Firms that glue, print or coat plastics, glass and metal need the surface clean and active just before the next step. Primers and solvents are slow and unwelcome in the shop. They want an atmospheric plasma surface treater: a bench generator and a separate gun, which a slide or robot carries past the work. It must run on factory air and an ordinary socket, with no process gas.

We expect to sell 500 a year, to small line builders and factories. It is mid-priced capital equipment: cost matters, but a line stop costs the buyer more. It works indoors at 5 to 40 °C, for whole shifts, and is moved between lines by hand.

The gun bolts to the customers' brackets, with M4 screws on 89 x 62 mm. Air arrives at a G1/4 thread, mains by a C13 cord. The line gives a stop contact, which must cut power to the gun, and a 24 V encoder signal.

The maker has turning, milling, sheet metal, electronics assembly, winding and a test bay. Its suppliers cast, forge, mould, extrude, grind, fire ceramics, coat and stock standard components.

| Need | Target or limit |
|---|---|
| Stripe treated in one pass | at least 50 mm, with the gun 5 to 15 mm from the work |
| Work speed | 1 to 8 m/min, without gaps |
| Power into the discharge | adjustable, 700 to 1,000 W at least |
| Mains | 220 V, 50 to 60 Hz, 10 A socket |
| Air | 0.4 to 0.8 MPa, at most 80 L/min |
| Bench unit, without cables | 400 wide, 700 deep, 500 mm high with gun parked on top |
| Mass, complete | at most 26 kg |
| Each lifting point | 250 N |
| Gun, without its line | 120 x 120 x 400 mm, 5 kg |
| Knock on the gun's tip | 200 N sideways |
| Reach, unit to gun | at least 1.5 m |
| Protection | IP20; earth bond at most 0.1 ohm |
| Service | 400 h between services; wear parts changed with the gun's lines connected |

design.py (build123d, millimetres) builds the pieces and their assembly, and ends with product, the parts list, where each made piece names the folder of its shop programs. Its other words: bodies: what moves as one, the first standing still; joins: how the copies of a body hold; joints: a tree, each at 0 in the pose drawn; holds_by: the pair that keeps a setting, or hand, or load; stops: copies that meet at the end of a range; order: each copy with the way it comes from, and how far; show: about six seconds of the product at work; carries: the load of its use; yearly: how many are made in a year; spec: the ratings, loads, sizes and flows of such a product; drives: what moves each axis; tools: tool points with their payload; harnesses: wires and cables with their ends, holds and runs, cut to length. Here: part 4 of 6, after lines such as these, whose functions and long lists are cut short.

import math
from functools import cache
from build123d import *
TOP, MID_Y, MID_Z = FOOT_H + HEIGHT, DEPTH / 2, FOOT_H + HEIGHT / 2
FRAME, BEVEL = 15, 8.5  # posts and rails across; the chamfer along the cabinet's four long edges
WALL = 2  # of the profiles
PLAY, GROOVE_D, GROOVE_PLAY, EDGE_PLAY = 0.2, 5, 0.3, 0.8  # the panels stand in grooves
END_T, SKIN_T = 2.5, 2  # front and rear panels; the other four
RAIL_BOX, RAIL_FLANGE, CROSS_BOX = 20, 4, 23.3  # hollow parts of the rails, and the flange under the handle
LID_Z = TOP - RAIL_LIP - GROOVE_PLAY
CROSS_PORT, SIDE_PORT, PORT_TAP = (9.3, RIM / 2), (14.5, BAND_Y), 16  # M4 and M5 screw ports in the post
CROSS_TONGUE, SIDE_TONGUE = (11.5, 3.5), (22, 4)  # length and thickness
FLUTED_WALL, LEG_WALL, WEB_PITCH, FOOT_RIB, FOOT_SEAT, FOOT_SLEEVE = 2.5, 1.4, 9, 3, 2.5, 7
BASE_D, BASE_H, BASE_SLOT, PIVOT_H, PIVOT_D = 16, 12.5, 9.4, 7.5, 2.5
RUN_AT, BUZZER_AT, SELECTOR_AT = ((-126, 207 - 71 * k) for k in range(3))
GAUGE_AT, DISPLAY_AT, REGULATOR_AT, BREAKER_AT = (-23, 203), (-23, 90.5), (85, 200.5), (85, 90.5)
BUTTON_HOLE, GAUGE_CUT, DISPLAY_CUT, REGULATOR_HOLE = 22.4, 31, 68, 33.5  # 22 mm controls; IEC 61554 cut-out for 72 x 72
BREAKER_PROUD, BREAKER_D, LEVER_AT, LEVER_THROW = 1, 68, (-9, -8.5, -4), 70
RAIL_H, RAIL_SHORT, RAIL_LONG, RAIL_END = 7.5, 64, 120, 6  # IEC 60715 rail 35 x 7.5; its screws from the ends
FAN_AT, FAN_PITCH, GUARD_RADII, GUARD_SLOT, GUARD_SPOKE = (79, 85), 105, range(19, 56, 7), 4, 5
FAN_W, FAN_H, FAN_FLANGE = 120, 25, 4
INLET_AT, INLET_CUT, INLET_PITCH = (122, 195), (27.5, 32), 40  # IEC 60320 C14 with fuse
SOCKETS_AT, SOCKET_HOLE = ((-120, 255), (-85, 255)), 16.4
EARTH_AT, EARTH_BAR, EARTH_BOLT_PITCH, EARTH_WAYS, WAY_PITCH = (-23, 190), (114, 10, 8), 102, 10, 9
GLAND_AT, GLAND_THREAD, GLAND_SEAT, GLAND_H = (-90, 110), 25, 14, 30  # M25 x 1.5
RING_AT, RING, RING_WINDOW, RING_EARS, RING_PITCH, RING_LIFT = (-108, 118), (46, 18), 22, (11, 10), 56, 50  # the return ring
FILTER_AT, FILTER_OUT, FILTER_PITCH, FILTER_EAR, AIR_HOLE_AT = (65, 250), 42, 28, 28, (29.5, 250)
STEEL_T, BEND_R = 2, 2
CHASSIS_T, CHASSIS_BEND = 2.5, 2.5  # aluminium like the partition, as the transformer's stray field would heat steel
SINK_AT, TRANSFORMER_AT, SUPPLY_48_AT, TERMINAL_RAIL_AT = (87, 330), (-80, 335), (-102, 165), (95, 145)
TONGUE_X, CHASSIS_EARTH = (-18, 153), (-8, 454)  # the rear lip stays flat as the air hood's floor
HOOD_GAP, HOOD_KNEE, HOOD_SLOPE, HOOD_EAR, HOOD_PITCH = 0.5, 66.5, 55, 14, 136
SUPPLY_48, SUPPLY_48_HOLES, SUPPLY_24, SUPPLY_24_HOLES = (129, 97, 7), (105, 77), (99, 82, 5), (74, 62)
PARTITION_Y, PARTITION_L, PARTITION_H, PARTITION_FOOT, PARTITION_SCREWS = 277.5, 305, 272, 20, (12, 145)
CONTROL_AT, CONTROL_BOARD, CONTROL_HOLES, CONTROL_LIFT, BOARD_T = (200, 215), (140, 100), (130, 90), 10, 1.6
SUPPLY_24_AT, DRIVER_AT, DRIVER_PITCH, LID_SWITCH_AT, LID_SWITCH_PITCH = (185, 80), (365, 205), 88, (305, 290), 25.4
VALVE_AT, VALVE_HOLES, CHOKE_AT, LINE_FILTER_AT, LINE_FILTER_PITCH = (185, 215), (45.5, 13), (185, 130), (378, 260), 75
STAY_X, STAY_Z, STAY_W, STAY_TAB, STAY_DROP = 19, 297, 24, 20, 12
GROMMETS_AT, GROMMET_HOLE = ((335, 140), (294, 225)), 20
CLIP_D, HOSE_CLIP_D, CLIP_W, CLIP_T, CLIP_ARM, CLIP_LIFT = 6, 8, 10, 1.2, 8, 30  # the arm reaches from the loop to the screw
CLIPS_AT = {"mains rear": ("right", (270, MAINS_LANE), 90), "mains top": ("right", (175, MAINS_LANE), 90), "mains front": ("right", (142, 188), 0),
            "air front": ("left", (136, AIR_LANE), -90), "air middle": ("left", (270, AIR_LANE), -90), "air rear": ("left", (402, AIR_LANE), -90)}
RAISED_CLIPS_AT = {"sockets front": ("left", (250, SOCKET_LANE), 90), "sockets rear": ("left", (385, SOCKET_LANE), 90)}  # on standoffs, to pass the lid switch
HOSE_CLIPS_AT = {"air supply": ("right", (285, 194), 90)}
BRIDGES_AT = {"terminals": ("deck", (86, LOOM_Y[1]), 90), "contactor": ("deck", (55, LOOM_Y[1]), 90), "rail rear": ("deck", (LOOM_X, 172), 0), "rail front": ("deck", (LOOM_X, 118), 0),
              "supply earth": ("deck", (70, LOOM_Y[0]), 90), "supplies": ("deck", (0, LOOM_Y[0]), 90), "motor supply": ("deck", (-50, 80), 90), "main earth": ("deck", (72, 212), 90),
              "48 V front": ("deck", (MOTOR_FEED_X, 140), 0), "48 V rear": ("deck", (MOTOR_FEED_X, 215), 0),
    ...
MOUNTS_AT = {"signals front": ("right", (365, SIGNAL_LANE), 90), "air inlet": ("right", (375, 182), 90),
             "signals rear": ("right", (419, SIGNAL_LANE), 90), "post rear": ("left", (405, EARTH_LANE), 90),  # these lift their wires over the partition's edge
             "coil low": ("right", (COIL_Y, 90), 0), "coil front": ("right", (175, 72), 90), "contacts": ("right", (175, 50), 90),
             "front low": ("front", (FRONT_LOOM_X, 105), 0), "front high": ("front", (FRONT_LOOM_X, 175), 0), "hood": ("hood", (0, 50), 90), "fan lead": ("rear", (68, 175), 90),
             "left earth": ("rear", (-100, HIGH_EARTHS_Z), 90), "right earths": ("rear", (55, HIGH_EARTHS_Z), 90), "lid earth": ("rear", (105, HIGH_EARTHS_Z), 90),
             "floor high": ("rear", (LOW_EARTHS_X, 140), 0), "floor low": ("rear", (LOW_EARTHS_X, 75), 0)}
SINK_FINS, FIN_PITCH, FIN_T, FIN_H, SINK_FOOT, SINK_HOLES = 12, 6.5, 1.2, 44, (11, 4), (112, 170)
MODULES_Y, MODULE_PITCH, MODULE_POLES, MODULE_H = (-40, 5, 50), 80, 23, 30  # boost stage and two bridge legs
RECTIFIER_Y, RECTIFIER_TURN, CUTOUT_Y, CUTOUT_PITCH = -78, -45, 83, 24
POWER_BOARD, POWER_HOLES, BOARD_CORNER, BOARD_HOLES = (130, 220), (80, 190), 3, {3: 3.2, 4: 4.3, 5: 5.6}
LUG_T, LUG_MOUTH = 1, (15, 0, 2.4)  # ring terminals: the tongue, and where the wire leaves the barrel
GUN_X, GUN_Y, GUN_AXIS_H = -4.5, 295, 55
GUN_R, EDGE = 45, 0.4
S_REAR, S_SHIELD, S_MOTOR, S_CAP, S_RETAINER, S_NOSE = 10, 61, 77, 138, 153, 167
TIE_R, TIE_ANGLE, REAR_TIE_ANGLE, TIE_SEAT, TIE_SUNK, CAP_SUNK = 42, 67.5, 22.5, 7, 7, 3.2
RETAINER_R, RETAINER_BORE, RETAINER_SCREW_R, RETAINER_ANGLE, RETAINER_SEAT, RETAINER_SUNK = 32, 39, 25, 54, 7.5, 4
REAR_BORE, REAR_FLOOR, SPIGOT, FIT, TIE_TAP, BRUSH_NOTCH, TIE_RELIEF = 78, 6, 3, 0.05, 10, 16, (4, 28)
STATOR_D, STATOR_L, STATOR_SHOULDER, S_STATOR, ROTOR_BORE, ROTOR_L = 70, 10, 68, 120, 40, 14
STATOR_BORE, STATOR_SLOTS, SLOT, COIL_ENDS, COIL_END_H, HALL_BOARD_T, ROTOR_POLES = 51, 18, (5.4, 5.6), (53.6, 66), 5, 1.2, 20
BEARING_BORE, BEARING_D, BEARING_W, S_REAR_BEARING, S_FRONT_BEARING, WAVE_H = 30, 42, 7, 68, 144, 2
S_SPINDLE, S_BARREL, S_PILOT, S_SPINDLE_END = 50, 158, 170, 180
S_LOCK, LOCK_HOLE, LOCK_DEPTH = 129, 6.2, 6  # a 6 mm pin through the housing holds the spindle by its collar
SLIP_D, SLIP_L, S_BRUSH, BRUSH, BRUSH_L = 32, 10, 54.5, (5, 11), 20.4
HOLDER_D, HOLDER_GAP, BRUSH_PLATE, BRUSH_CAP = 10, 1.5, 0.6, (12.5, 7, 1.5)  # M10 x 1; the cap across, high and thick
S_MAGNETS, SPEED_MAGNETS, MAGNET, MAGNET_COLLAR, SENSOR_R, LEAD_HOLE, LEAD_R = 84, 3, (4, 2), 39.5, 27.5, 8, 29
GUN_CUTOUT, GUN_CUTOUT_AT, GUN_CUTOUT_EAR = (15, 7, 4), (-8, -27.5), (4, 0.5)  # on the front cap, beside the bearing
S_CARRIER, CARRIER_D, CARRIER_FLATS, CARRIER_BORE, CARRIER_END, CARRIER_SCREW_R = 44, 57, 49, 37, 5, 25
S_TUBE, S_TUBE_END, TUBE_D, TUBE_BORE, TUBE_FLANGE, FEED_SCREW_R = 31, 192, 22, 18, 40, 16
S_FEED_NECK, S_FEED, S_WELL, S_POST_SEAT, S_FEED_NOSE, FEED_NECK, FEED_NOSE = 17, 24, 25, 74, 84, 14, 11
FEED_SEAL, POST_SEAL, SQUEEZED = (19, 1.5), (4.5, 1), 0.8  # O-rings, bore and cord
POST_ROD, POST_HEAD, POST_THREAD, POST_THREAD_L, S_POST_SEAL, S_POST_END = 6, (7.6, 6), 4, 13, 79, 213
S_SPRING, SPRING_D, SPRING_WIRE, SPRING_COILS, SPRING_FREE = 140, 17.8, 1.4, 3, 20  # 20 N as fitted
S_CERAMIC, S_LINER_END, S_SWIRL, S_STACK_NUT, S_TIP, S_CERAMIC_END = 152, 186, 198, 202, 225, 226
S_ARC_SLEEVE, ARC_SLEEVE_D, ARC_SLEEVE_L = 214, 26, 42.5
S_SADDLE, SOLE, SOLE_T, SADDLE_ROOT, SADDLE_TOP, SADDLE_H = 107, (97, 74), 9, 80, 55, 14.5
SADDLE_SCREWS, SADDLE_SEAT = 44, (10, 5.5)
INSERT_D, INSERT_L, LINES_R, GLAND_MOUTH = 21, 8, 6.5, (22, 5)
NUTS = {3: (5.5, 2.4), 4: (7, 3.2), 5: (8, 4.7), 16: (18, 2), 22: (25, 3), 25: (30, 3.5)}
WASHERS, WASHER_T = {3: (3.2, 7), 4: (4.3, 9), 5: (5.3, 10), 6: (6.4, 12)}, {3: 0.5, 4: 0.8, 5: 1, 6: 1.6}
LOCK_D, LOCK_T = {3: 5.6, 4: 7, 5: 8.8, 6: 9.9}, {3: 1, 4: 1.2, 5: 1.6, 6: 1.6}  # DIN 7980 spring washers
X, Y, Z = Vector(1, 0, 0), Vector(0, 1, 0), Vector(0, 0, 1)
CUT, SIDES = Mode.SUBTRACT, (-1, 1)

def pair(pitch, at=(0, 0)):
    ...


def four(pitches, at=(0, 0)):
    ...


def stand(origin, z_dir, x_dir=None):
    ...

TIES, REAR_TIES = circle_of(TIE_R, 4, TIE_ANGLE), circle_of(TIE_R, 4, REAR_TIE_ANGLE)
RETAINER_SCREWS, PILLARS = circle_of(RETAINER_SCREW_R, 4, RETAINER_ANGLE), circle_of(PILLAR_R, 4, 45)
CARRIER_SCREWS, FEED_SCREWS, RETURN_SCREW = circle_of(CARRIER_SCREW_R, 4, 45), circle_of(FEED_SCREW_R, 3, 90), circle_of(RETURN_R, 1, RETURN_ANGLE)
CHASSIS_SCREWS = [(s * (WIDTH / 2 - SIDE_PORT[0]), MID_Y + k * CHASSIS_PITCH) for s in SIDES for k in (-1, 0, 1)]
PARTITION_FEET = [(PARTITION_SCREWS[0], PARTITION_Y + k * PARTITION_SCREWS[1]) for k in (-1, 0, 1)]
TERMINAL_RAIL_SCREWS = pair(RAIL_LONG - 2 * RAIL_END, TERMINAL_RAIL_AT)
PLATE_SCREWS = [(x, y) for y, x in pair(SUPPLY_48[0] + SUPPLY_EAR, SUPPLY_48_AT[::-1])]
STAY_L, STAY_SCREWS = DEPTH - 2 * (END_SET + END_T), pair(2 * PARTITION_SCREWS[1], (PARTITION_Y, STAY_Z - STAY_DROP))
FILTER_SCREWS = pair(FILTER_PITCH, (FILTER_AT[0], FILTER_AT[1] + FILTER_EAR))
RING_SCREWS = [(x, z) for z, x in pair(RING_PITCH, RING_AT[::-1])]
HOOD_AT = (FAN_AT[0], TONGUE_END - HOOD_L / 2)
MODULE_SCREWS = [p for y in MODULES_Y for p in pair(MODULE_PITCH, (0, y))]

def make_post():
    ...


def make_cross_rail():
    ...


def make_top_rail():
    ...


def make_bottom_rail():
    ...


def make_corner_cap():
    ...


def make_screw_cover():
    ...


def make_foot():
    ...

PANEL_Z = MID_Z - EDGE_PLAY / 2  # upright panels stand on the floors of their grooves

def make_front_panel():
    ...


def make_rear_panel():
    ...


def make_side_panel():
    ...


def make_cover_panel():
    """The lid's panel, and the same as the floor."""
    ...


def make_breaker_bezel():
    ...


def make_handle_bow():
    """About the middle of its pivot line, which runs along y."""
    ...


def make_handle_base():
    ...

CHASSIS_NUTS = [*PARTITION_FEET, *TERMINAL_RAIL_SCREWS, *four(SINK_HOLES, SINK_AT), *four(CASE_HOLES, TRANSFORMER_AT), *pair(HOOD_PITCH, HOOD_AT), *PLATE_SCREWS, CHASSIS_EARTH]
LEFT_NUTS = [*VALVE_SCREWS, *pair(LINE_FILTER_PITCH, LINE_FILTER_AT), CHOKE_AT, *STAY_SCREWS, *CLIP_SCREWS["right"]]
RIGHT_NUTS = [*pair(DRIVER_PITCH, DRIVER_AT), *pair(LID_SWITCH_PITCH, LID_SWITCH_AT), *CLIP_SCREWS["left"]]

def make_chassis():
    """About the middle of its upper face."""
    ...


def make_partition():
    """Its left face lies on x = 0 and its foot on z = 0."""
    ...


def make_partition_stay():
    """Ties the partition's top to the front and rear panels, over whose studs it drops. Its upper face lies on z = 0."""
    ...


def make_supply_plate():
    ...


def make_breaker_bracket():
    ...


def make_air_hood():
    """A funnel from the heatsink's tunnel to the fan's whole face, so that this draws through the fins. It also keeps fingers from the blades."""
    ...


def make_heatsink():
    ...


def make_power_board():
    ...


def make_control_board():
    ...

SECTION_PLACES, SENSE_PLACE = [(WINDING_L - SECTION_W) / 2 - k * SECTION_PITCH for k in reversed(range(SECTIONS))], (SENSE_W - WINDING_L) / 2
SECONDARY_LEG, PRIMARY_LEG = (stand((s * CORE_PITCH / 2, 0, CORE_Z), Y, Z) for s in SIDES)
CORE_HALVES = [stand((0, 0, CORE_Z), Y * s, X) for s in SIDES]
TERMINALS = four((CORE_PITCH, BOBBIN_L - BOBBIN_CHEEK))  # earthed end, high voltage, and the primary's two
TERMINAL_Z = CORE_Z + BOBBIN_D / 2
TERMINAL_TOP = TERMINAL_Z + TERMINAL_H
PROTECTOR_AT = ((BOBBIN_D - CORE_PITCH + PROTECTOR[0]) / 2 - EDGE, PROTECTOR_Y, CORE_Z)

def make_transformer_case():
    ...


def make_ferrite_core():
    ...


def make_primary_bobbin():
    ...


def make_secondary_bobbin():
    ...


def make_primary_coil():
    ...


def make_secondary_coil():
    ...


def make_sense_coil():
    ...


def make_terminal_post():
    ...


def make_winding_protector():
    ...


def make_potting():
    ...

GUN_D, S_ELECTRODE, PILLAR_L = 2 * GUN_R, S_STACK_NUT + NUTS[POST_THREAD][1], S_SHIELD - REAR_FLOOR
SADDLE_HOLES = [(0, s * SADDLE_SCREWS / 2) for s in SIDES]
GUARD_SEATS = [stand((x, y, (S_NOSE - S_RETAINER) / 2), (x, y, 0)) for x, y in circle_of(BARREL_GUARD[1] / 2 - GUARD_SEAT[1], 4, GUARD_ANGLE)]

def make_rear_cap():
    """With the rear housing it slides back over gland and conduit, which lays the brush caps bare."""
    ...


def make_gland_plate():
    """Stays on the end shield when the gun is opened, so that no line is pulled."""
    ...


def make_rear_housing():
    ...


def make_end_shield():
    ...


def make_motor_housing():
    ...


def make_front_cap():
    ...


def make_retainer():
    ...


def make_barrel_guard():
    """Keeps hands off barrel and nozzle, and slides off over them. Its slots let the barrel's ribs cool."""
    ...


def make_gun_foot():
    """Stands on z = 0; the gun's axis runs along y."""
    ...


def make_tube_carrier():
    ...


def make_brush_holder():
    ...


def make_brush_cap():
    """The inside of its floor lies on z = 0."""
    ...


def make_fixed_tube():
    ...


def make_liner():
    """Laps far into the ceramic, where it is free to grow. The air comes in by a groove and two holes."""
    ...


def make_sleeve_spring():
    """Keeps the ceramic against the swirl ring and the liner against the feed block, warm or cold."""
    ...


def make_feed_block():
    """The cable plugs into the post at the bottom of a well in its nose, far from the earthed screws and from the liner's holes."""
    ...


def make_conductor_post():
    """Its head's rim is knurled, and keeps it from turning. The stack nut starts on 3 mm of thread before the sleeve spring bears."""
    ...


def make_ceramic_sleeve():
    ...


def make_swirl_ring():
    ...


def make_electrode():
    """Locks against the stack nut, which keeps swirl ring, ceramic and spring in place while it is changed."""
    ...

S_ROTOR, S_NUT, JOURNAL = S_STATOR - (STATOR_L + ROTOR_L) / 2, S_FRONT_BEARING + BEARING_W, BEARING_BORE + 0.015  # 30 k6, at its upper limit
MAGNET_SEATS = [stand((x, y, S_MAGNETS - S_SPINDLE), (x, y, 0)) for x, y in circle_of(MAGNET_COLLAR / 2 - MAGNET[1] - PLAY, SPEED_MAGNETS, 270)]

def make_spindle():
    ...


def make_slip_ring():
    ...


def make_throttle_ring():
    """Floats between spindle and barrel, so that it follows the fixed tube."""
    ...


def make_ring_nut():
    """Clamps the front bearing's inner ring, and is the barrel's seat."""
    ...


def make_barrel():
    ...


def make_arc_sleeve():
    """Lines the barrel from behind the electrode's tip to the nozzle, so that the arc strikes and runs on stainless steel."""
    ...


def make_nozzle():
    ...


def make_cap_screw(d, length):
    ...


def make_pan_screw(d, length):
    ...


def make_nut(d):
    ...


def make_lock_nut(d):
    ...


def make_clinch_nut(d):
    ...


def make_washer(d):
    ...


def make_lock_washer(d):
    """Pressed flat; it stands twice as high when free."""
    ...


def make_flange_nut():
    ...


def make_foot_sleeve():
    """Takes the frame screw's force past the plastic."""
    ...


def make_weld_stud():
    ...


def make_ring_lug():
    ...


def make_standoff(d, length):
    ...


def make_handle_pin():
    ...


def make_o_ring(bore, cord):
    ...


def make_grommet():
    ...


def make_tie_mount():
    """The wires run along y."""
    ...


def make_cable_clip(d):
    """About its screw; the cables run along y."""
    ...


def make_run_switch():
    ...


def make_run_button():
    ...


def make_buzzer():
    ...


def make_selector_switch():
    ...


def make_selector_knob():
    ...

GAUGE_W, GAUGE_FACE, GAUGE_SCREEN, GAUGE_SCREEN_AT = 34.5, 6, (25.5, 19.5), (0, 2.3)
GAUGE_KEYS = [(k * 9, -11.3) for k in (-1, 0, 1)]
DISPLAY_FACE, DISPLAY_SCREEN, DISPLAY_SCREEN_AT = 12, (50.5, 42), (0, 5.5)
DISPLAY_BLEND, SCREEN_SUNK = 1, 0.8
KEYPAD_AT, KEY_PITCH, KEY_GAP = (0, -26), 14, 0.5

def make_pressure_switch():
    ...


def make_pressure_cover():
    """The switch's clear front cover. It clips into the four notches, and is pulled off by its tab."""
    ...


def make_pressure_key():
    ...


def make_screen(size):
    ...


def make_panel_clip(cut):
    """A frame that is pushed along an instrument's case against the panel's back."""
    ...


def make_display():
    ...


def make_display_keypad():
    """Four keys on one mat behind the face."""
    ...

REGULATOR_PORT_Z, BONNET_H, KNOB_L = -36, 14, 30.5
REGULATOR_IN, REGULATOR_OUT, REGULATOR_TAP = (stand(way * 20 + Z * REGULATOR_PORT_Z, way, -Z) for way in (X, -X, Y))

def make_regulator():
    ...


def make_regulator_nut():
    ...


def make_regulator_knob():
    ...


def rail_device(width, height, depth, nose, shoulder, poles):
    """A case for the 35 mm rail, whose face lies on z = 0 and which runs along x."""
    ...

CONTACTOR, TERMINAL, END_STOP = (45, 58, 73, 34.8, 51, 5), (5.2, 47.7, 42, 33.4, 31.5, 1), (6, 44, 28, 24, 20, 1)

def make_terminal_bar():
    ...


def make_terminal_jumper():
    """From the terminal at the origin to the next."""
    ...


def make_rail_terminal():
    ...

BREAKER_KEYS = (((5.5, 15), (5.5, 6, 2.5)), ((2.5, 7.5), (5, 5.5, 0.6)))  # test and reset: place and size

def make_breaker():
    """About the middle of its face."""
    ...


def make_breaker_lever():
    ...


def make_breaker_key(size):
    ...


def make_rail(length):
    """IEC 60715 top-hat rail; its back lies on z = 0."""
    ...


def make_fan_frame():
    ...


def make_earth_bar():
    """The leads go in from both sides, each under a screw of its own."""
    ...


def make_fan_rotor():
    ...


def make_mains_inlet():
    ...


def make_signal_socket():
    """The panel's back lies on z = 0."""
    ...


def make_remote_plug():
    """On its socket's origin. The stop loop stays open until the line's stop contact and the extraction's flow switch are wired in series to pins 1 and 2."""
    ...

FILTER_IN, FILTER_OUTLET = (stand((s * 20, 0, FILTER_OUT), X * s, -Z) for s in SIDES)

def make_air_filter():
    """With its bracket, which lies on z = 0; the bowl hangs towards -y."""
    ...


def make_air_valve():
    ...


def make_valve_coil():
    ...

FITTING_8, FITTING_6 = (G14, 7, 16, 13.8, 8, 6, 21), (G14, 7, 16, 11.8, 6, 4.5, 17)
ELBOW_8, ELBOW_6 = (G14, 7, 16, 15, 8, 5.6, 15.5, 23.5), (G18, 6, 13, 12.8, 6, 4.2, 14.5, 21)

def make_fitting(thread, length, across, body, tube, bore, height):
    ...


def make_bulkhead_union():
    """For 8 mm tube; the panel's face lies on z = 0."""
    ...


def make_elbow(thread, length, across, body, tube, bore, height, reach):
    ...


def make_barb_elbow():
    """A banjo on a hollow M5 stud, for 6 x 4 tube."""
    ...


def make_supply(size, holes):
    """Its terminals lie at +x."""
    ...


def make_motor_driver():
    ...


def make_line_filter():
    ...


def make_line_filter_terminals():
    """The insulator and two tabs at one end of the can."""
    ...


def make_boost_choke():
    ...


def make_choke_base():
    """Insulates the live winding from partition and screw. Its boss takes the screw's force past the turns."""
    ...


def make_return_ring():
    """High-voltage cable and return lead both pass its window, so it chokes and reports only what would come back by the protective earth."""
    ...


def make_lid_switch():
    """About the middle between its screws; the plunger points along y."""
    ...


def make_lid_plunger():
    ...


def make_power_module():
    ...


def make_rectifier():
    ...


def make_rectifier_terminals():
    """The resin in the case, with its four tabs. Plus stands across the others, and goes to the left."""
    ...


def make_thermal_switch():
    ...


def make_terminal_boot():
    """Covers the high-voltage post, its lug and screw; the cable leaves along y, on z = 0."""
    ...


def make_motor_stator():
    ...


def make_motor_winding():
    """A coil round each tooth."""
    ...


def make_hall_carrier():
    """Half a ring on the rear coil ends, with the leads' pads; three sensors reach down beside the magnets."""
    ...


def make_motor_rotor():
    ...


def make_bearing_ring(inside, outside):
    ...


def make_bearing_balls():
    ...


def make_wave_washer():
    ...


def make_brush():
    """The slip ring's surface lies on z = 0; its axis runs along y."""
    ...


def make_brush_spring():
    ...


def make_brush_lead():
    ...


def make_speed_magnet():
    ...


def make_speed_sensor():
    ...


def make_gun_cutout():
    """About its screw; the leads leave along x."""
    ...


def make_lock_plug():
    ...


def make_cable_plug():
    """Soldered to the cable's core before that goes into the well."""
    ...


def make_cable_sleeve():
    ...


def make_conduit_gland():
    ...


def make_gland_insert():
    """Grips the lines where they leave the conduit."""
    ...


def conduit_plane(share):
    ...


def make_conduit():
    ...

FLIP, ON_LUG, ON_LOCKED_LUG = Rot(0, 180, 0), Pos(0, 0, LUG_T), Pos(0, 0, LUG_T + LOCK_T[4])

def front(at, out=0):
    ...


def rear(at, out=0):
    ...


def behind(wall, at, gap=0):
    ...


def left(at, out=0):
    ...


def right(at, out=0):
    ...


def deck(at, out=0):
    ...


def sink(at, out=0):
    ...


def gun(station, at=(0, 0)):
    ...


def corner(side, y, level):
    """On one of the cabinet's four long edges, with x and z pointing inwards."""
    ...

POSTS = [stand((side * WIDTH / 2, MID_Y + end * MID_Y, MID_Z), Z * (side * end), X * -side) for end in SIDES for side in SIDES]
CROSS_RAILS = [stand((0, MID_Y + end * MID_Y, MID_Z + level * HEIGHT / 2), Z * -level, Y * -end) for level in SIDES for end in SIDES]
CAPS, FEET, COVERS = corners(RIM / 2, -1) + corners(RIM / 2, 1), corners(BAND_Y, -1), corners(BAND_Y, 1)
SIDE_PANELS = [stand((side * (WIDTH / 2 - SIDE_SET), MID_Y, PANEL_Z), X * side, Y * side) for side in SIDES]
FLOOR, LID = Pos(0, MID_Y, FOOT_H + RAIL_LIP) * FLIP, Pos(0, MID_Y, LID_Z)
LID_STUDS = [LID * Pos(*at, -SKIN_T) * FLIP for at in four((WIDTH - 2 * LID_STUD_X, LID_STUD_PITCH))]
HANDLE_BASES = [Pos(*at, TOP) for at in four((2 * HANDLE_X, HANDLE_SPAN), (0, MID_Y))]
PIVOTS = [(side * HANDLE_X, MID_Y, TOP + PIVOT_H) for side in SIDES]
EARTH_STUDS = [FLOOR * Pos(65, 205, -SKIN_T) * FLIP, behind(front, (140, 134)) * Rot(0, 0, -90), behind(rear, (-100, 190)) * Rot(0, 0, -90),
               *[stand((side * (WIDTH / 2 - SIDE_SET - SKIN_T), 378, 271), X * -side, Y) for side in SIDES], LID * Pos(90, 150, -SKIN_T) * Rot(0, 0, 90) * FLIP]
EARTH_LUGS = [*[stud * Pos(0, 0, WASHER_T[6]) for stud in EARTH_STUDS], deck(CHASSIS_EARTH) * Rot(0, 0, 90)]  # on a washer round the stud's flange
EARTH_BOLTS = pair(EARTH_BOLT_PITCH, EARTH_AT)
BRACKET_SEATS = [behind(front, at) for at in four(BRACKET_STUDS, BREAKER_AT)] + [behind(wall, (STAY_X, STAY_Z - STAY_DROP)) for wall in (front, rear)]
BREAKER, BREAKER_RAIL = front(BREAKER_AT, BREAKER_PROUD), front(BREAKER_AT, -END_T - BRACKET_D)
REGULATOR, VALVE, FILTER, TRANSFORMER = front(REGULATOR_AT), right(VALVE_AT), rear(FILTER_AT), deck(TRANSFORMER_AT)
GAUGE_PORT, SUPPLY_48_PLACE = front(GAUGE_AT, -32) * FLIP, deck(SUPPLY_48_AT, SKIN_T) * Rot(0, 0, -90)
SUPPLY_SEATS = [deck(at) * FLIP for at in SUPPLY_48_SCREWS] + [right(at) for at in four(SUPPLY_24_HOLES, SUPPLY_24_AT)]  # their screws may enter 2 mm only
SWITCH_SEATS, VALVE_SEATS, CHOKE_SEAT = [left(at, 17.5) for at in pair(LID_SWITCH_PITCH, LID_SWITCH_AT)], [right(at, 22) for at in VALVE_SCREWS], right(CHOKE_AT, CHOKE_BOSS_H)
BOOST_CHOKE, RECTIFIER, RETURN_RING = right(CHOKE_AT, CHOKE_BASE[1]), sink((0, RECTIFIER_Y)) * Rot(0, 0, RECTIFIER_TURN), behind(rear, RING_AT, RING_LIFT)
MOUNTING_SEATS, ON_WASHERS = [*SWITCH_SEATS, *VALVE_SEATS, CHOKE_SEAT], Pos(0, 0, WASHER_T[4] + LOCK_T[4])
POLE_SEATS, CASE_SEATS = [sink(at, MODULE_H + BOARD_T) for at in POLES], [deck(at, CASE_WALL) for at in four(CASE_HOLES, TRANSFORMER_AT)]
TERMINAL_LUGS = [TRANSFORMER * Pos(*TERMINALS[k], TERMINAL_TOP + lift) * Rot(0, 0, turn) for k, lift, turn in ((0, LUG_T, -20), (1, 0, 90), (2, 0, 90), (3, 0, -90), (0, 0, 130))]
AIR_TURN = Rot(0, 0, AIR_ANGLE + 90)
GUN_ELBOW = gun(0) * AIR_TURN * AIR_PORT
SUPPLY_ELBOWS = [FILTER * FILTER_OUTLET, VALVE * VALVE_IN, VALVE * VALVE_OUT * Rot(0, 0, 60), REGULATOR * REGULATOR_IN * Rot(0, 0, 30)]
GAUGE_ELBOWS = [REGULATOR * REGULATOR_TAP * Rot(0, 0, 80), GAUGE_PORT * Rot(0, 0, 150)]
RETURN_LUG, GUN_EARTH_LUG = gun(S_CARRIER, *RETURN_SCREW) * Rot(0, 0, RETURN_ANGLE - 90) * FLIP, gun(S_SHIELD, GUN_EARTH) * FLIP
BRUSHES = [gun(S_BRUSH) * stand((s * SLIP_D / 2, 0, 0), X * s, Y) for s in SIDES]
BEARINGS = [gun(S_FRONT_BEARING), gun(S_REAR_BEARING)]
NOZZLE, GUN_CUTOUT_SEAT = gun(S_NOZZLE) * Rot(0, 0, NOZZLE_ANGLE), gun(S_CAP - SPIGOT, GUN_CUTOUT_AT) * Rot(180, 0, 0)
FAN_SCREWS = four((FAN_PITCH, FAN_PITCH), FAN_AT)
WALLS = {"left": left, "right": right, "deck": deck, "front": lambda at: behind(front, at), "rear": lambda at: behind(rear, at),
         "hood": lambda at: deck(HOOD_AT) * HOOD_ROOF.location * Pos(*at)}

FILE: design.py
BRIDGES, MOUNTS, FLAT_CLIPS, CLIP_STANDOFFS, HOSE_CLIPS = ({name: WALLS[wall](at) * Rot(0, 0, turn) for name, (wall, at, turn) in table.items()}
                                                           for table in (BRIDGES_AT, MOUNTS_AT, CLIPS_AT, RAISED_CLIPS_AT, HOSE_CLIPS_AT))
CLIPS = FLAT_CLIPS | {name: place * Pos(0, 0, CLIP_LIFT) for name, place in CLIP_STANDOFFS.items()}
# Along the terminal rail: end stop, contactor, two terminals each for live, neutral and earth, end stop
ROW_WIDTHS = [END_STOP[0], CONTACTOR[0], *[TERMINAL[0]] * 6, END_STOP[0]]
ROW = [deck(TERMINAL_RAIL_AT, RAIL_H) * Pos(sum(ROW_WIDTHS[:k]) + (w - sum(ROW_WIDTHS)) / 2, 0) for k, w in enumerate(ROW_WIDTHS)]


def each(piece, places, shift=Location()):
    return [place * shift * piece for place in places]


if __name__ == "__main__":
    assembly = Compound(children=[
        *each(make_post(), POSTS),  # Post
        *each(make_cross_rail(), CROSS_RAILS),  # Cross rail
        *each(make_bottom_rail(), [corner(side, MID_Y, -1) for side in SIDES]),  # Bottom rail
        *each(make_top_rail(), [corner(side, MID_Y, 1) for side in SIDES]),  # Top rail
        *each(make_cap_screw(4, 16), CAPS, Pos(CROSS_PORT[0], 0, FRAME - CROSS_TONGUE[1]) * FLIP),  # Cross rail screw
        *each(make_cap_screw(5, 20), FEET, Pos(SIDE_PORT[0], 0, FRAME - SIDE_TONGUE[1] - FOOT_SEAT) * FLIP),  # Foot screw
        *each(make_cap_screw(5, 16), COVERS, Pos(SIDE_PORT[0], 0, FRAME - SIDE_TONGUE[1]) * FLIP),  # Lid screw
        *each(make_corner_cap(), CAPS),  # Corner cap
        *each(make_screw_cover(), COVERS),  # Screw cover
        *each(make_foot(), FEET),  # Foot
        *each(make_foot_sleeve(), FEET, Pos(SIDE_PORT[0], 0, FRAME - SIDE_TONGUE[1])),  # Foot sleeve
        front((0, PANEL_Z)) * make_front_panel(),  # Front panel-1
        rear((0, PANEL_Z)) * make_rear_panel(),  # Rear panel-1
        *each(make_side_panel(), SIDE_PANELS),  # Side panel
        *each(make_cover_panel(), [FLOOR, LID]),  # Cover panel
        *each(make_weld_stud(), LID_STUDS),  # Lid stud
        *each(make_flange_nut(), LID_STUDS, Pos(0, 0, WALL)),  # Lid nut
        *each(make_weld_stud(), EARTH_STUDS),  # Earth stud
        *each(make_washer(6), EARTH_STUDS),  # Earth washer
        *each(make_ring_lug(), EARTH_LUGS),  # Earth lug
        *each(make_lock_washer(4), EARTH_LUGS, ON_LUG),  # Earth lock washer
        *each(make_nut(4), EARTH_LUGS[:-1], ON_LOCKED_LUG),  # Earth nut
        *each(make_handle_base(), HANDLE_BASES),  # Handle base
        *each(make_handle_bow(), [Pos(at) for at in PIVOTS]),  # Handle bow
        *each(make_handle_pin(), HANDLE_BASES, stand((0, 0, PIVOT_H), Y)),  # Handle pin
        *each(make_lock_nut(5), HANDLE_BASES, Pos(0, 0, -RAIL_FLANGE) * FLIP),  # Handle nut

        front(RUN_AT) * make_run_switch(),  # Run switch-1
        front(RUN_AT) * make_run_button(),  # Run button-1
        front(BUZZER_AT) * make_buzzer(),  # Buzzer-1
        front(SELECTOR_AT) * make_selector_switch(),  # Selector switch-1
        front(SELECTOR_AT) * Rot(0, 0, -45) * make_selector_knob(),  # Selector knob-1
        *each(make_nut(22), [behind(front, at) for at in (RUN_AT, BUZZER_AT, SELECTOR_AT)]),  # Control nut
        front(GAUGE_AT) * make_pressure_switch(),  # Pressure switch-1
        front(GAUGE_AT, GAUGE_FACE) * Pos(*GAUGE_SCREEN_AT) * make_screen(GAUGE_SCREEN),  # Pressure screen-1
        *each(make_pressure_key(), [front(GAUGE_AT, GAUGE_FACE) * Pos(*at) for at in GAUGE_KEYS[:1]]),  # Pressure mode key
        *each(make_pressure_key(), [front(GAUGE_AT, GAUGE_FACE) * Pos(*at) for at in GAUGE_KEYS[1:]]),  # Pressure key
        front(GAUGE_AT, GAUGE_FACE) * make_pressure_cover(),  # Pressure cover-1
        front(GAUGE_AT, -END_T) * make_panel_clip(GAUGE_CUT),  # Pressure switch clip-1
        front(DISPLAY_AT) * make_display(),  # Display-1
        front(DISPLAY_AT, DISPLAY_FACE - SCREEN_SUNK) * Pos(*DISPLAY_SCREEN_AT) * make_screen(DISPLAY_SCREEN),  # Display screen-1
        front(DISPLAY_AT, DISPLAY_FACE) * Pos(*KEYPAD_AT) * make_display_keypad(),  # Display keypad-1
        front(DISPLAY_AT, -END_T) * make_panel_clip(DISPLAY_CUT),  # Display clip-1
        REGULATOR * make_regulator(),  # Regulator-1
        REGULATOR * make_regulator_nut(),  # Regulator nut-1
        front(REGULATOR_AT, BONNET_H) * make_regulator_knob(),  # Regulator knob-1
        front(BREAKER_AT) * make_breaker_bezel(),  # Breaker bezel-1
        BREAKER * make_breaker(),  # Breaker-1
        BREAKER * Pos(LEVER_AT) * Rot(LEVER_THROW / 2, 0, 0) * make_breaker_lever(),  # Breaker lever-1
        BREAKER * Pos(*BREAKER_KEYS[0][0]) * make_breaker_key(BREAKER_KEYS[0][1]),  # Breaker test key-1
        BREAKER * Pos(*BREAKER_KEYS[1][0]) * make_breaker_key(BREAKER_KEYS[1][1]),  # Breaker reset key-1
        BREAKER_RAIL * make_rail(RAIL_SHORT),  # Breaker rail-1
        front(BREAKER_AT, -END_T) * make_breaker_bracket(),  # Breaker bracket-1
        *each(make_weld_stud(), BRACKET_SEATS),  # Bracket stud
        *each(make_flange_nut(), BRACKET_SEATS, Pos(0, 0, STEEL_T)),  # Bracket nut
        *each(make_pan_screw(4, 6), [BREAKER_RAIL * Pos(*at, 1) for at in pair(RAIL_SHORT - 2 * RAIL_END)]),  # Breaker rail screw
        *each(make_clinch_nut(4), [BREAKER_RAIL * Pos(*at, -STEEL_T) for at in pair(RAIL_SHORT - 2 * RAIL_END)], FLIP),  # Breaker rail nut

        behind(rear, FAN_AT) * make_fan_frame(),  # Fan frame-1
        behind(rear, FAN_AT) * make_fan_rotor(),  # Fan rotor-1
        *each(make_pan_screw(4, 14), [rear(at) for at in FAN_SCREWS]),  # Fan screw
        *each(make_lock_nut(4), [behind(rear, at, FAN_FLANGE) for at in FAN_SCREWS]),  # Fan nut
        rear(INLET_AT) * make_mains_inlet(),  # Mains inlet-1
        *each(make_pan_screw(3, 12), [rear(at, 3) for at in pair(INLET_PITCH, INLET_AT)]),  # Inlet screw
        *each(make_lock_nut(3), [behind(rear, at) for at in pair(INLET_PITCH, INLET_AT)]),  # Inlet nut
        *each(make_signal_socket(), [rear(at, -END_T) for at in SOCKETS_AT]),  # Signal socket
        *each(make_nut(16), [*[rear(at) for at in SOCKETS_AT], behind(rear, AIR_HOLE_AT)]),  # Socket nut
        rear(SOCKETS_AT[0], -END_T) * make_remote_plug(),  # Remote plug-1

        behind(rear, EARTH_AT) * make_earth_bar(),  # Earth bar-1
        *each(make_cap_screw(5, 25), [behind(rear, at, EARTH_BAR[2]) for at in EARTH_BOLTS]),  # Earth bolt
        *each(make_nut(5), [rear(at, k * NUTS[5][1]) for k in range(2) for at in EARTH_BOLTS]),  # Earth bolt nut
        RETURN_RING * Rot(0, 0, 90) * make_return_ring(),  # Return ring-1
        *each(make_standoff(4, RING_LIFT), [behind(rear, at, RING_LIFT) for at in RING_SCREWS], FLIP),  # Ring standoff
        *each(make_pan_screw(4, 8), [rear(at) for at in RING_SCREWS]),  # Ring screw
        FILTER * make_air_filter(),  # Air filter-1
        *each(make_pan_screw(4, 12), [rear(at, 2) for at in FILTER_SCREWS]),  # Air filter screw
        *each(make_lock_nut(4), [behind(rear, at) for at in FILTER_SCREWS]),  # Air filter nut
        rear(AIR_HOLE_AT) * make_bulkhead_union(),  # Bulkhead union-1
        FILTER * FILTER_IN * make_fitting(*FITTING_8),  # Inlet fitting-1
        *each(make_elbow(*ELBOW_8), SUPPLY_ELBOWS),  # Supply elbow
        REGULATOR * REGULATOR_OUT * make_fitting(*FITTING_6),  # Outlet fitting-1
        *each(make_elbow(*ELBOW_6), GAUGE_ELBOWS),  # Gauge elbow

        deck((0, MID_Y)) * make_chassis(),  # Chassis-1
        *each(make_pan_screw(4, 8), [deck(at) for at in CHASSIS_SCREWS]),  # Chassis screw
        *each(make_clinch_nut(4), [deck(at, -CHASSIS_T) for at in CHASSIS_NUTS], FLIP),  # Chassis nut
        deck(CHASSIS_EARTH) * ON_LOCKED_LUG * make_pan_screw(4, 8),  # Earth screw-1
        deck((0, PARTITION_Y)) * make_partition(),  # Partition-1
        *each(make_pan_screw(4, 8), [deck(at, STEEL_T) for at in PARTITION_FEET]),  # Partition screw
        *each(make_clinch_nut(4), [*map(left, LEFT_NUTS), *map(right, RIGHT_NUTS)]),  # Partition nut
        *each(make_clinch_nut(3), [right(at) for at in four(CONTROL_HOLES, CONTROL_AT)]),  # Standoff nut
        Pos(0, MID_Y, STAY_Z) * make_partition_stay(),  # Partition stay-1
        *each(make_pan_screw(4, 8), [right(at, STEEL_T) for at in STAY_SCREWS]),  # Stay screw
        *each(make_grommet(), [left(at) for at in GROMMETS_AT]),  # Partition grommet
        *each(make_standoff(4, CLIP_LIFT), CLIP_STANDOFFS.values()),  # Clip standoff
        *each(make_cable_clip(CLIP_D), CLIPS.values()),  # Cable clip
        *each(make_cable_clip(HOSE_CLIP_D), HOSE_CLIPS.values()),  # Hose clip
        *each(make_pan_screw(4, 8), (CLIPS | HOSE_CLIPS).values(), Pos(0, 0, 2 * CLIP_T + PLAY)),  # Clip screw
        *each(make_tie_mount(), MOUNTS.values()),  # Tie mount
        SUPPLY_48_PLACE * make_supply(SUPPLY_48, SUPPLY_48_HOLES),  # Motor supply-1
        SUPPLY_48_PLACE * make_supply_plate(),  # Supply plate-1
        *each(make_pan_screw(4, 8), [deck(at, SKIN_T) for at in PLATE_SCREWS]),  # Supply plate screw
        *each(make_lock_washer(3), SUPPLY_SEATS),  # Supply lock washer
        *each(make_cap_screw(3, 5), SUPPLY_SEATS[:4], Pos(0, 0, LOCK_T[3])),  # Motor supply screw
        left(SUPPLY_24_AT) * make_supply(SUPPLY_24, SUPPLY_24_HOLES),  # Control supply-1
        *each(make_cap_screw(3, 5), SUPPLY_SEATS[4:], Pos(0, 0, LOCK_T[3])),  # Control supply screw
        *each(make_standoff(3, CONTROL_LIFT), [left(at) for at in four(CONTROL_HOLES, CONTROL_AT)]),  # Control standoff
        left(CONTROL_AT, CONTROL_LIFT) * make_control_board(),  # Control board-1
        *each(make_pan_screw(3, 6), [left(at, CONTROL_LIFT + BOARD_T) for at in four(CONTROL_HOLES, CONTROL_AT)]),  # Control board screw
        left(DRIVER_AT) * Rot(0, 0, 180) * make_motor_driver(),  # Motor driver-1
        *each(make_pan_screw(4, 8), [left(at, 3) for at in pair(DRIVER_PITCH, DRIVER_AT)]),  # Driver screw
        left(LID_SWITCH_AT) * make_lid_switch(),  # Lid switch-1
        left(LID_SWITCH_AT) * make_lid_plunger(),  # Lid plunger-1
        *each(make_pan_screw(4, 25), SWITCH_SEATS, ON_WASHERS),  # Lid switch screw
        VALVE * make_air_valve(),  # Air valve-1
        VALVE * make_valve_coil(),  # Valve coil-1
        *each(make_pan_screw(4, 30), VALVE_SEATS, ON_WASHERS),  # Valve screw
        right(CHOKE_AT) * make_choke_base(),  # Choke base-1
        BOOST_CHOKE * make_boost_choke(),  # Boost choke-1
        CHOKE_SEAT * ON_WASHERS * make_pan_screw(4, 30),  # Choke screw-1
        *each(make_washer(4), MOUNTING_SEATS),  # Mounting washer
        *each(make_lock_washer(4), MOUNTING_SEATS, Pos(0, 0, WASHER_T[4])),  # Mounting lock washer
        right(LINE_FILTER_AT) * make_line_filter(),  # Line filter-1
        *each(make_line_filter_terminals(), [right(LINE_FILTER_AT) * Rot(0, 0, turn) for turn in (0, 180)]),  # Line filter terminals
        *each(make_pan_screw(4, 6), [right(at, 1) for at in pair(LINE_FILTER_PITCH, LINE_FILTER_AT)]),  # Line filter screw
        deck(TERMINAL_RAIL_AT) * make_rail(RAIL_LONG),  # Terminal rail-1
        *each(make_pan_screw(4, 6), [deck(at, 1) for at in TERMINAL_RAIL_SCREWS]),  # Terminal rail screw
        ROW[1] * rail_device(*CONTACTOR),  # Contactor-1
        *each(make_rail_terminal(), ROW[2:-1]),  # Rail terminal
        *each(make_terminal_bar(), ROW[2:-1]),  # Terminal bar
        *each(make_terminal_jumper(), ROW[2:-1:2]),  # Terminal jumper
        *each(rail_device(*END_STOP), [ROW[0], ROW[-1]]),  # End clamp

        deck(SINK_AT) * make_heatsink(),  # Heatsink-1
        *each(make_cap_screw(4, 10), [deck(at, SINK_FOOT[1]) for at in four(SINK_HOLES, SINK_AT)]),  # Heatsink screw
        deck(HOOD_AT) * make_air_hood(),  # Air hood-1
        *each(make_pan_screw(4, 8), [deck(at, STEEL_T) for at in pair(HOOD_PITCH, HOOD_AT)]),  # Hood screw
        *each(make_power_module(), [sink((0, y)) for y in MODULES_Y]),  # Power module
        *each(make_lock_washer(6), [sink(at, 3) for at in MODULE_SCREWS]),  # Module lock washer
        *each(make_cap_screw(6, 14), [sink(at, 3 + LOCK_T[6]) for at in MODULE_SCREWS]),  # Module screw
        RECTIFIER * make_rectifier(),  # Rectifier-1
        RECTIFIER * make_rectifier_terminals(),  # Rectifier terminals-1
        sink((0, RECTIFIER_Y), 11) * make_cap_screw(5, 20),  # Rectifier screw-1
        sink((0, CUTOUT_Y)) * make_thermal_switch(),  # Thermal switch-1
        *each(make_pan_screw(3, 6), [sink(at, 0.7) for at in pair(CUTOUT_PITCH, (0, CUTOUT_Y))]),  # Thermal switch screw
        *each(make_standoff(4, MODULE_H), [sink(at) for at in four(POWER_HOLES)]),  # Power standoff
        sink((0, 0), MODULE_H) * make_power_board(),  # Power board-1
        *each(make_pan_screw(4, 8), [sink(at, MODULE_H + BOARD_T) for at in four(POWER_HOLES)]),  # Power board screw
        *each(make_washer(5), POLE_SEATS),  # Pole washer
        *each(make_lock_washer(5), POLE_SEATS, Pos(0, 0, WASHER_T[5])),  # Pole lock washer
        *each(make_pan_screw(5, 12), POLE_SEATS, Pos(0, 0, WASHER_T[5] + LOCK_T[5])),  # Pole screw

        TRANSFORMER * make_transformer_case(),  # Transformer case-1
        *each(make_washer(4), CASE_SEATS),  # Transformer washer
        *each(make_pan_screw(4, 10), CASE_SEATS, Pos(0, 0, WASHER_T[4])),  # Transformer screw
        *each(make_ferrite_core(), [TRANSFORMER * half for half in CORE_HALVES]),  # Ferrite core
        TRANSFORMER * PRIMARY_LEG * make_primary_bobbin(),  # Primary bobbin-1
        TRANSFORMER * PRIMARY_LEG * make_primary_coil(),  # Primary coil-1
        TRANSFORMER * SECONDARY_LEG * make_secondary_bobbin(),  # Secondary bobbin-1
        *each(make_secondary_coil(), [TRANSFORMER * SECONDARY_LEG * Pos(0, 0, z) for z in SECTION_PLACES]),  # Secondary coil
        TRANSFORMER * SECONDARY_LEG * Pos(0, 0, SENSE_PLACE) * make_sense_coil(),  # Sense coil-1
        TRANSFORMER * Pos(PROTECTOR_AT) * make_winding_protector(),  # Winding protector-1
        *each(make_terminal_post(), [TRANSFORMER * Pos(*at, TERMINAL_Z) for at in TERMINALS]),  # Terminal post
        *each(make_ring_lug(), TERMINAL_LUGS),  # Terminal lug
        *each(make_lock_washer(4), TERMINAL_LUGS[:-1], ON_LUG),  # Terminal lock washer
        *each(make_pan_screw(4, 10), TERMINAL_LUGS[:-1], ON_LOCKED_LUG),  # Terminal screw
        TRANSFORMER * Pos(*TERMINALS[1], TERMINAL_TOP + LUG_MOUTH[2]) * make_terminal_boot(),  # Terminal boot-1
        TRANSFORMER * make_potting(),  # Potting-1

        Pos(GUN_X, GUN_Y - S_SADDLE, LID_Z) * make_gun_foot(),  # Gun foot-1
        *each(make_cap_screw(5, 12), [Pos(GUN_X, GUN_Y - S_SADDLE + y, LID_Z + SADDLE_SEAT[1]) for _, y in SADDLE_HOLES], FLIP),  # Saddle screw
        gun(0) * make_rear_cap(),  # Rear cap-1
        gun(0) * make_gland_plate(),  # Gland plate-1
        *each(make_standoff(3, PILLAR_L), [gun(S_SHIELD, at) for at in PILLARS], FLIP),  # Gland pillar
        *each(make_cap_screw(3, 10), [gun(0, at) for at in PILLARS], FLIP),  # Gland plate screw
        gun(S_REAR) * make_rear_housing(),  # Rear housing-1
        gun(S_SHIELD) * make_end_shield(),  # End shield-1
        gun(S_MOTOR) * make_motor_housing(),  # Motor housing-1
        gun(S_LOCK) * stand((GUN_R, 0, 0), X) * make_lock_plug(),  # Lock plug-1
        gun(S_CAP) * make_front_cap(),  # Front cap-1
        GUN_CUTOUT_SEAT * make_gun_cutout(),  # Gun thermal switch-1
        GUN_CUTOUT_SEAT * Pos(0, 0, GUN_CUTOUT_EAR[1]) * make_pan_screw(3, 6),  # Gun switch screw-1
        gun(S_RETAINER) * make_retainer(),  # Retainer-1
        gun(S_RETAINER) * make_barrel_guard(),  # Barrel guard-1
        *each(make_cap_screw(4, 10), [gun(S_RETAINER) * seat for seat in GUARD_SEATS]),  # Guard screw
        *each(make_cap_screw(3, 60), [gun(TIE_SUNK, at) for at in REAR_TIES], FLIP),  # Rear cap screw
        *each(make_cap_screw(3, 16), [gun(S_SHIELD + TIE_SUNK, at) for at in TIES], FLIP),  # Shield screw
        *each(make_cap_screw(3, 20), [gun(S_RETAINER - CAP_SUNK, at) for at in TIES]),  # Front cap screw
        *each(make_cap_screw(4, 20), [gun(S_NOSE - RETAINER_SUNK, at) for at in RETAINER_SCREWS]),  # Retainer screw
        gun(S_STATOR) * make_motor_stator(),  # Motor stator-1
        gun(S_STATOR) * make_motor_winding(),  # Motor winding-1
        gun(S_STATOR - STATOR_L - COIL_END_H) * make_hall_carrier(),  # Hall carrier-1
        gun(S_ROTOR) * make_motor_rotor(),  # Motor rotor-1
        *each(make_bearing_ring(BEARING_D - 4.2, BEARING_D), BEARINGS),  # Bearing outer ring
        *each(make_bearing_ring(BEARING_BORE, BEARING_BORE + 4.2), BEARINGS),  # Bearing inner ring
        *each(make_bearing_balls(), BEARINGS),  # Bearing balls
        gun(S_REAR_BEARING - WAVE_H) * make_wave_washer(),  # Wave washer-1
        gun(S_SPINDLE) * make_spindle(),  # Spindle-1
        gun(S_SPINDLE) * make_slip_ring(),  # Slip ring-1
        *each(make_speed_magnet(), [gun(S_SPINDLE) * seat for seat in MAGNET_SEATS]),  # Speed magnet
        gun(S_MOTOR + SPIGOT, (0, -SENSOR_R)) * make_speed_sensor(),  # Speed sensor-1
        gun(S_MOTOR + SPIGOT + 7, (0, -SENSOR_R)) * make_cap_screw(3, 12),  # Sensor screw-1
        gun(S_NUT) * make_ring_nut(),  # Ring nut-1
        gun(S_SPINDLE_END) * make_throttle_ring(),  # Throttle ring-1
        gun(S_BARREL) * make_barrel(),  # Barrel-1
        gun(S_ARC_SLEEVE) * make_arc_sleeve(),  # Arc sleeve-1
        NOZZLE * make_nozzle(),  # Nozzle-1
        gun(S_CARRIER) * make_tube_carrier(),  # Tube carrier-1
        *each(make_cap_screw(3, 25), [gun(S_CARRIER, at) for at in CARRIER_SCREWS], FLIP),  # Carrier screw
        RETURN_LUG * make_ring_lug(),  # Return lug-1
        RETURN_LUG * ON_LOCKED_LUG * make_cap_screw(4, 10),  # Return screw-1
        GUN_EARTH_LUG * make_ring_lug(),  # Gun earth lug-1
        GUN_EARTH_LUG * ON_LOCKED_LUG * make_cap_screw(4, 10),  # Gun earth screw-1
        *each(make_lock_washer(4), [RETURN_LUG, GUN_EARTH_LUG], ON_LUG),  # Gun lock washer
        *each(make_brush_holder(), BRUSHES, Pos(0, 0, HOLDER_GAP)),  # Brush holder
        *each(make_brush(), BRUSHES),  # Brush
        *each(make_brush_spring(), BRUSHES),  # Brush spring
        *each(make_brush_lead(), BRUSHES),  # Brush lead
        *each(make_brush_cap(), BRUSHES, Pos(0, 0, BRUSH_L)),  # Brush cap
        gun(S_TUBE) * AIR_TURN * make_fixed_tube(),  # Fixed tube-1
        gun(S_TUBE) * AIR_TURN * make_liner(),  # Liner-1
        gun(S_FEED) * AIR_TURN * make_feed_block(),  # Feed block-1
        *each(make_washer(3), [gun(S_FEED, at) for at in FEED_SCREWS], FLIP),  # Feed washer
        *each(make_cap_screw(3, 25), [gun(S_FEED - WASHER_T[3], at) for at in FEED_SCREWS], FLIP),  # Feed screw
        gun(S_TUBE + SQUEEZED * FEED_SEAL[1] / 2) * make_o_ring(*FEED_SEAL),  # Feed seal-1
        gun(S_POST_SEAL) * make_o_ring(*POST_SEAL),  # Post seal-1
        GUN_ELBOW * make_barb_elbow(),  # Gun elbow-1
        gun(S_POST_SEAT) * make_conductor_post(),  # Conductor post-1
        gun(S_POST_SEAT - POST_HEAD[1]) * make_cable_plug(),  # Cable plug-1
        gun(S_WELL) * make_cable_sleeve(),  # Cable sleeve-1
        gun(S_SPRING) * make_sleeve_spring(),  # Sleeve spring-1
        gun(S_CERAMIC) * make_ceramic_sleeve(),  # Ceramic sleeve-1
        gun(S_SWIRL) * make_swirl_ring(),  # Swirl ring-1
        gun(S_STACK_NUT) * make_nut(POST_THREAD),  # Stack nut-1
        gun(S_ELECTRODE) * make_electrode(),  # Electrode-1
        *each(make_conduit_gland(), [gun(0) * FLIP, rear(GLAND_AT)]),  # Conduit gland
        behind(rear, GLAND_AT) * make_nut(25),  # Gland nut-1
        *each(make_gland_insert(), [conduit_plane(0).offset(-INSERT_L).location, conduit_plane(1).location]),  # Gland insert
        make_conduit(),  # Conduit-1
    ])

# ======== The product's description
def copies(name, count, first=1):
    return [f"{name}-{k}" for k in range(first, first + count)]


def thread(male, d, pitch, start, end, place=Location()):
    return {"male": male, "d": d, "pitch": pitch, "from": list((place * Pos(0, 0, start)).position), "to": list((place * Pos(0, 0, end)).position)}


def made(name, material, finish, *threads):
    return {name: {"folder": name.lower().replace(" ", "_"), "material": material, "finish": finish, **({"threads": threads} if threads else {})}}


def unit(bought, *parts, **more):
    """A bought unit; each part is its name, material, finish, grams and threads."""
    return {name: {"bought": bought, "material": material, "finish": finish, "grams": grams, **({"threads": threads} if threads else {}), **more}
            for name, material, finish, grams, *threads in parts}


def weld_stud(name):
    return unit("weld stud M4 x 10, ISO 13918 PT, aluminium", (name, SHEET, "aluminium", 0.4, thread(True, 4, 0.7, 2, 10)))


def lock_washers(d, grams, *names):
    return unit(f"spring lock washer M{d}, DIN 7980, square section, {d + 0.1} x {LOCK_D[d]} x {LOCK_T[d]}", *[(name, "zinc steel", "zinc steel", grams) for name in names])


def put(names, way=None, travel=None):
    return {"put": [names] if isinstance(names, str) else names, **({"from": list(way), "travel": travel} if travel else {})}


def put_in_place(names, how):
    return {"put": names, "in_place": how}


def group(name, *steps):
    return {"group": name, "steps": steps}


def earthed(k):
    way = Plane(EARTH_STUDS[k - 1]).z_dir
    return [put(f"Earth {part}-{k}", way, 20) for part in ("stud", "washer", "lug", "lock washer", "nut")]


def on_posts(first):
    """The lugs of two of the transformer's posts, which go on with their leads."""
    return [put(copies(f"Terminal {part}", 2, first), Z, 30) for part in ("lug", "lock washer", "screw")]


def tip(place, at=(0, 0, 0), way=Z):
    """Where a lead leaves a part, and in which direction."""
    point = (place * Pos(at)).position
    return point, (place * Pos(Vector(at) + way)).position - point


def on_wall(name, table, wall, first=1):
    return [f"{name}-{k}" for k, place in enumerate(table.values(), first) if place[0] == wall]


WHITE, GREY, GREY_PLASTIC, BLACK = "#f1f1f3 paint", "#94979c paint", "#9a9da2 plastic", "#262626 anodised"
PROFILE, SHEET, BAR, ZINC, STAINLESS = "aluminium 6063-T6", "aluminium 5052-H32", "aluminium 6061-T6", "galvanised steel DX51D", "stainless steel 304"
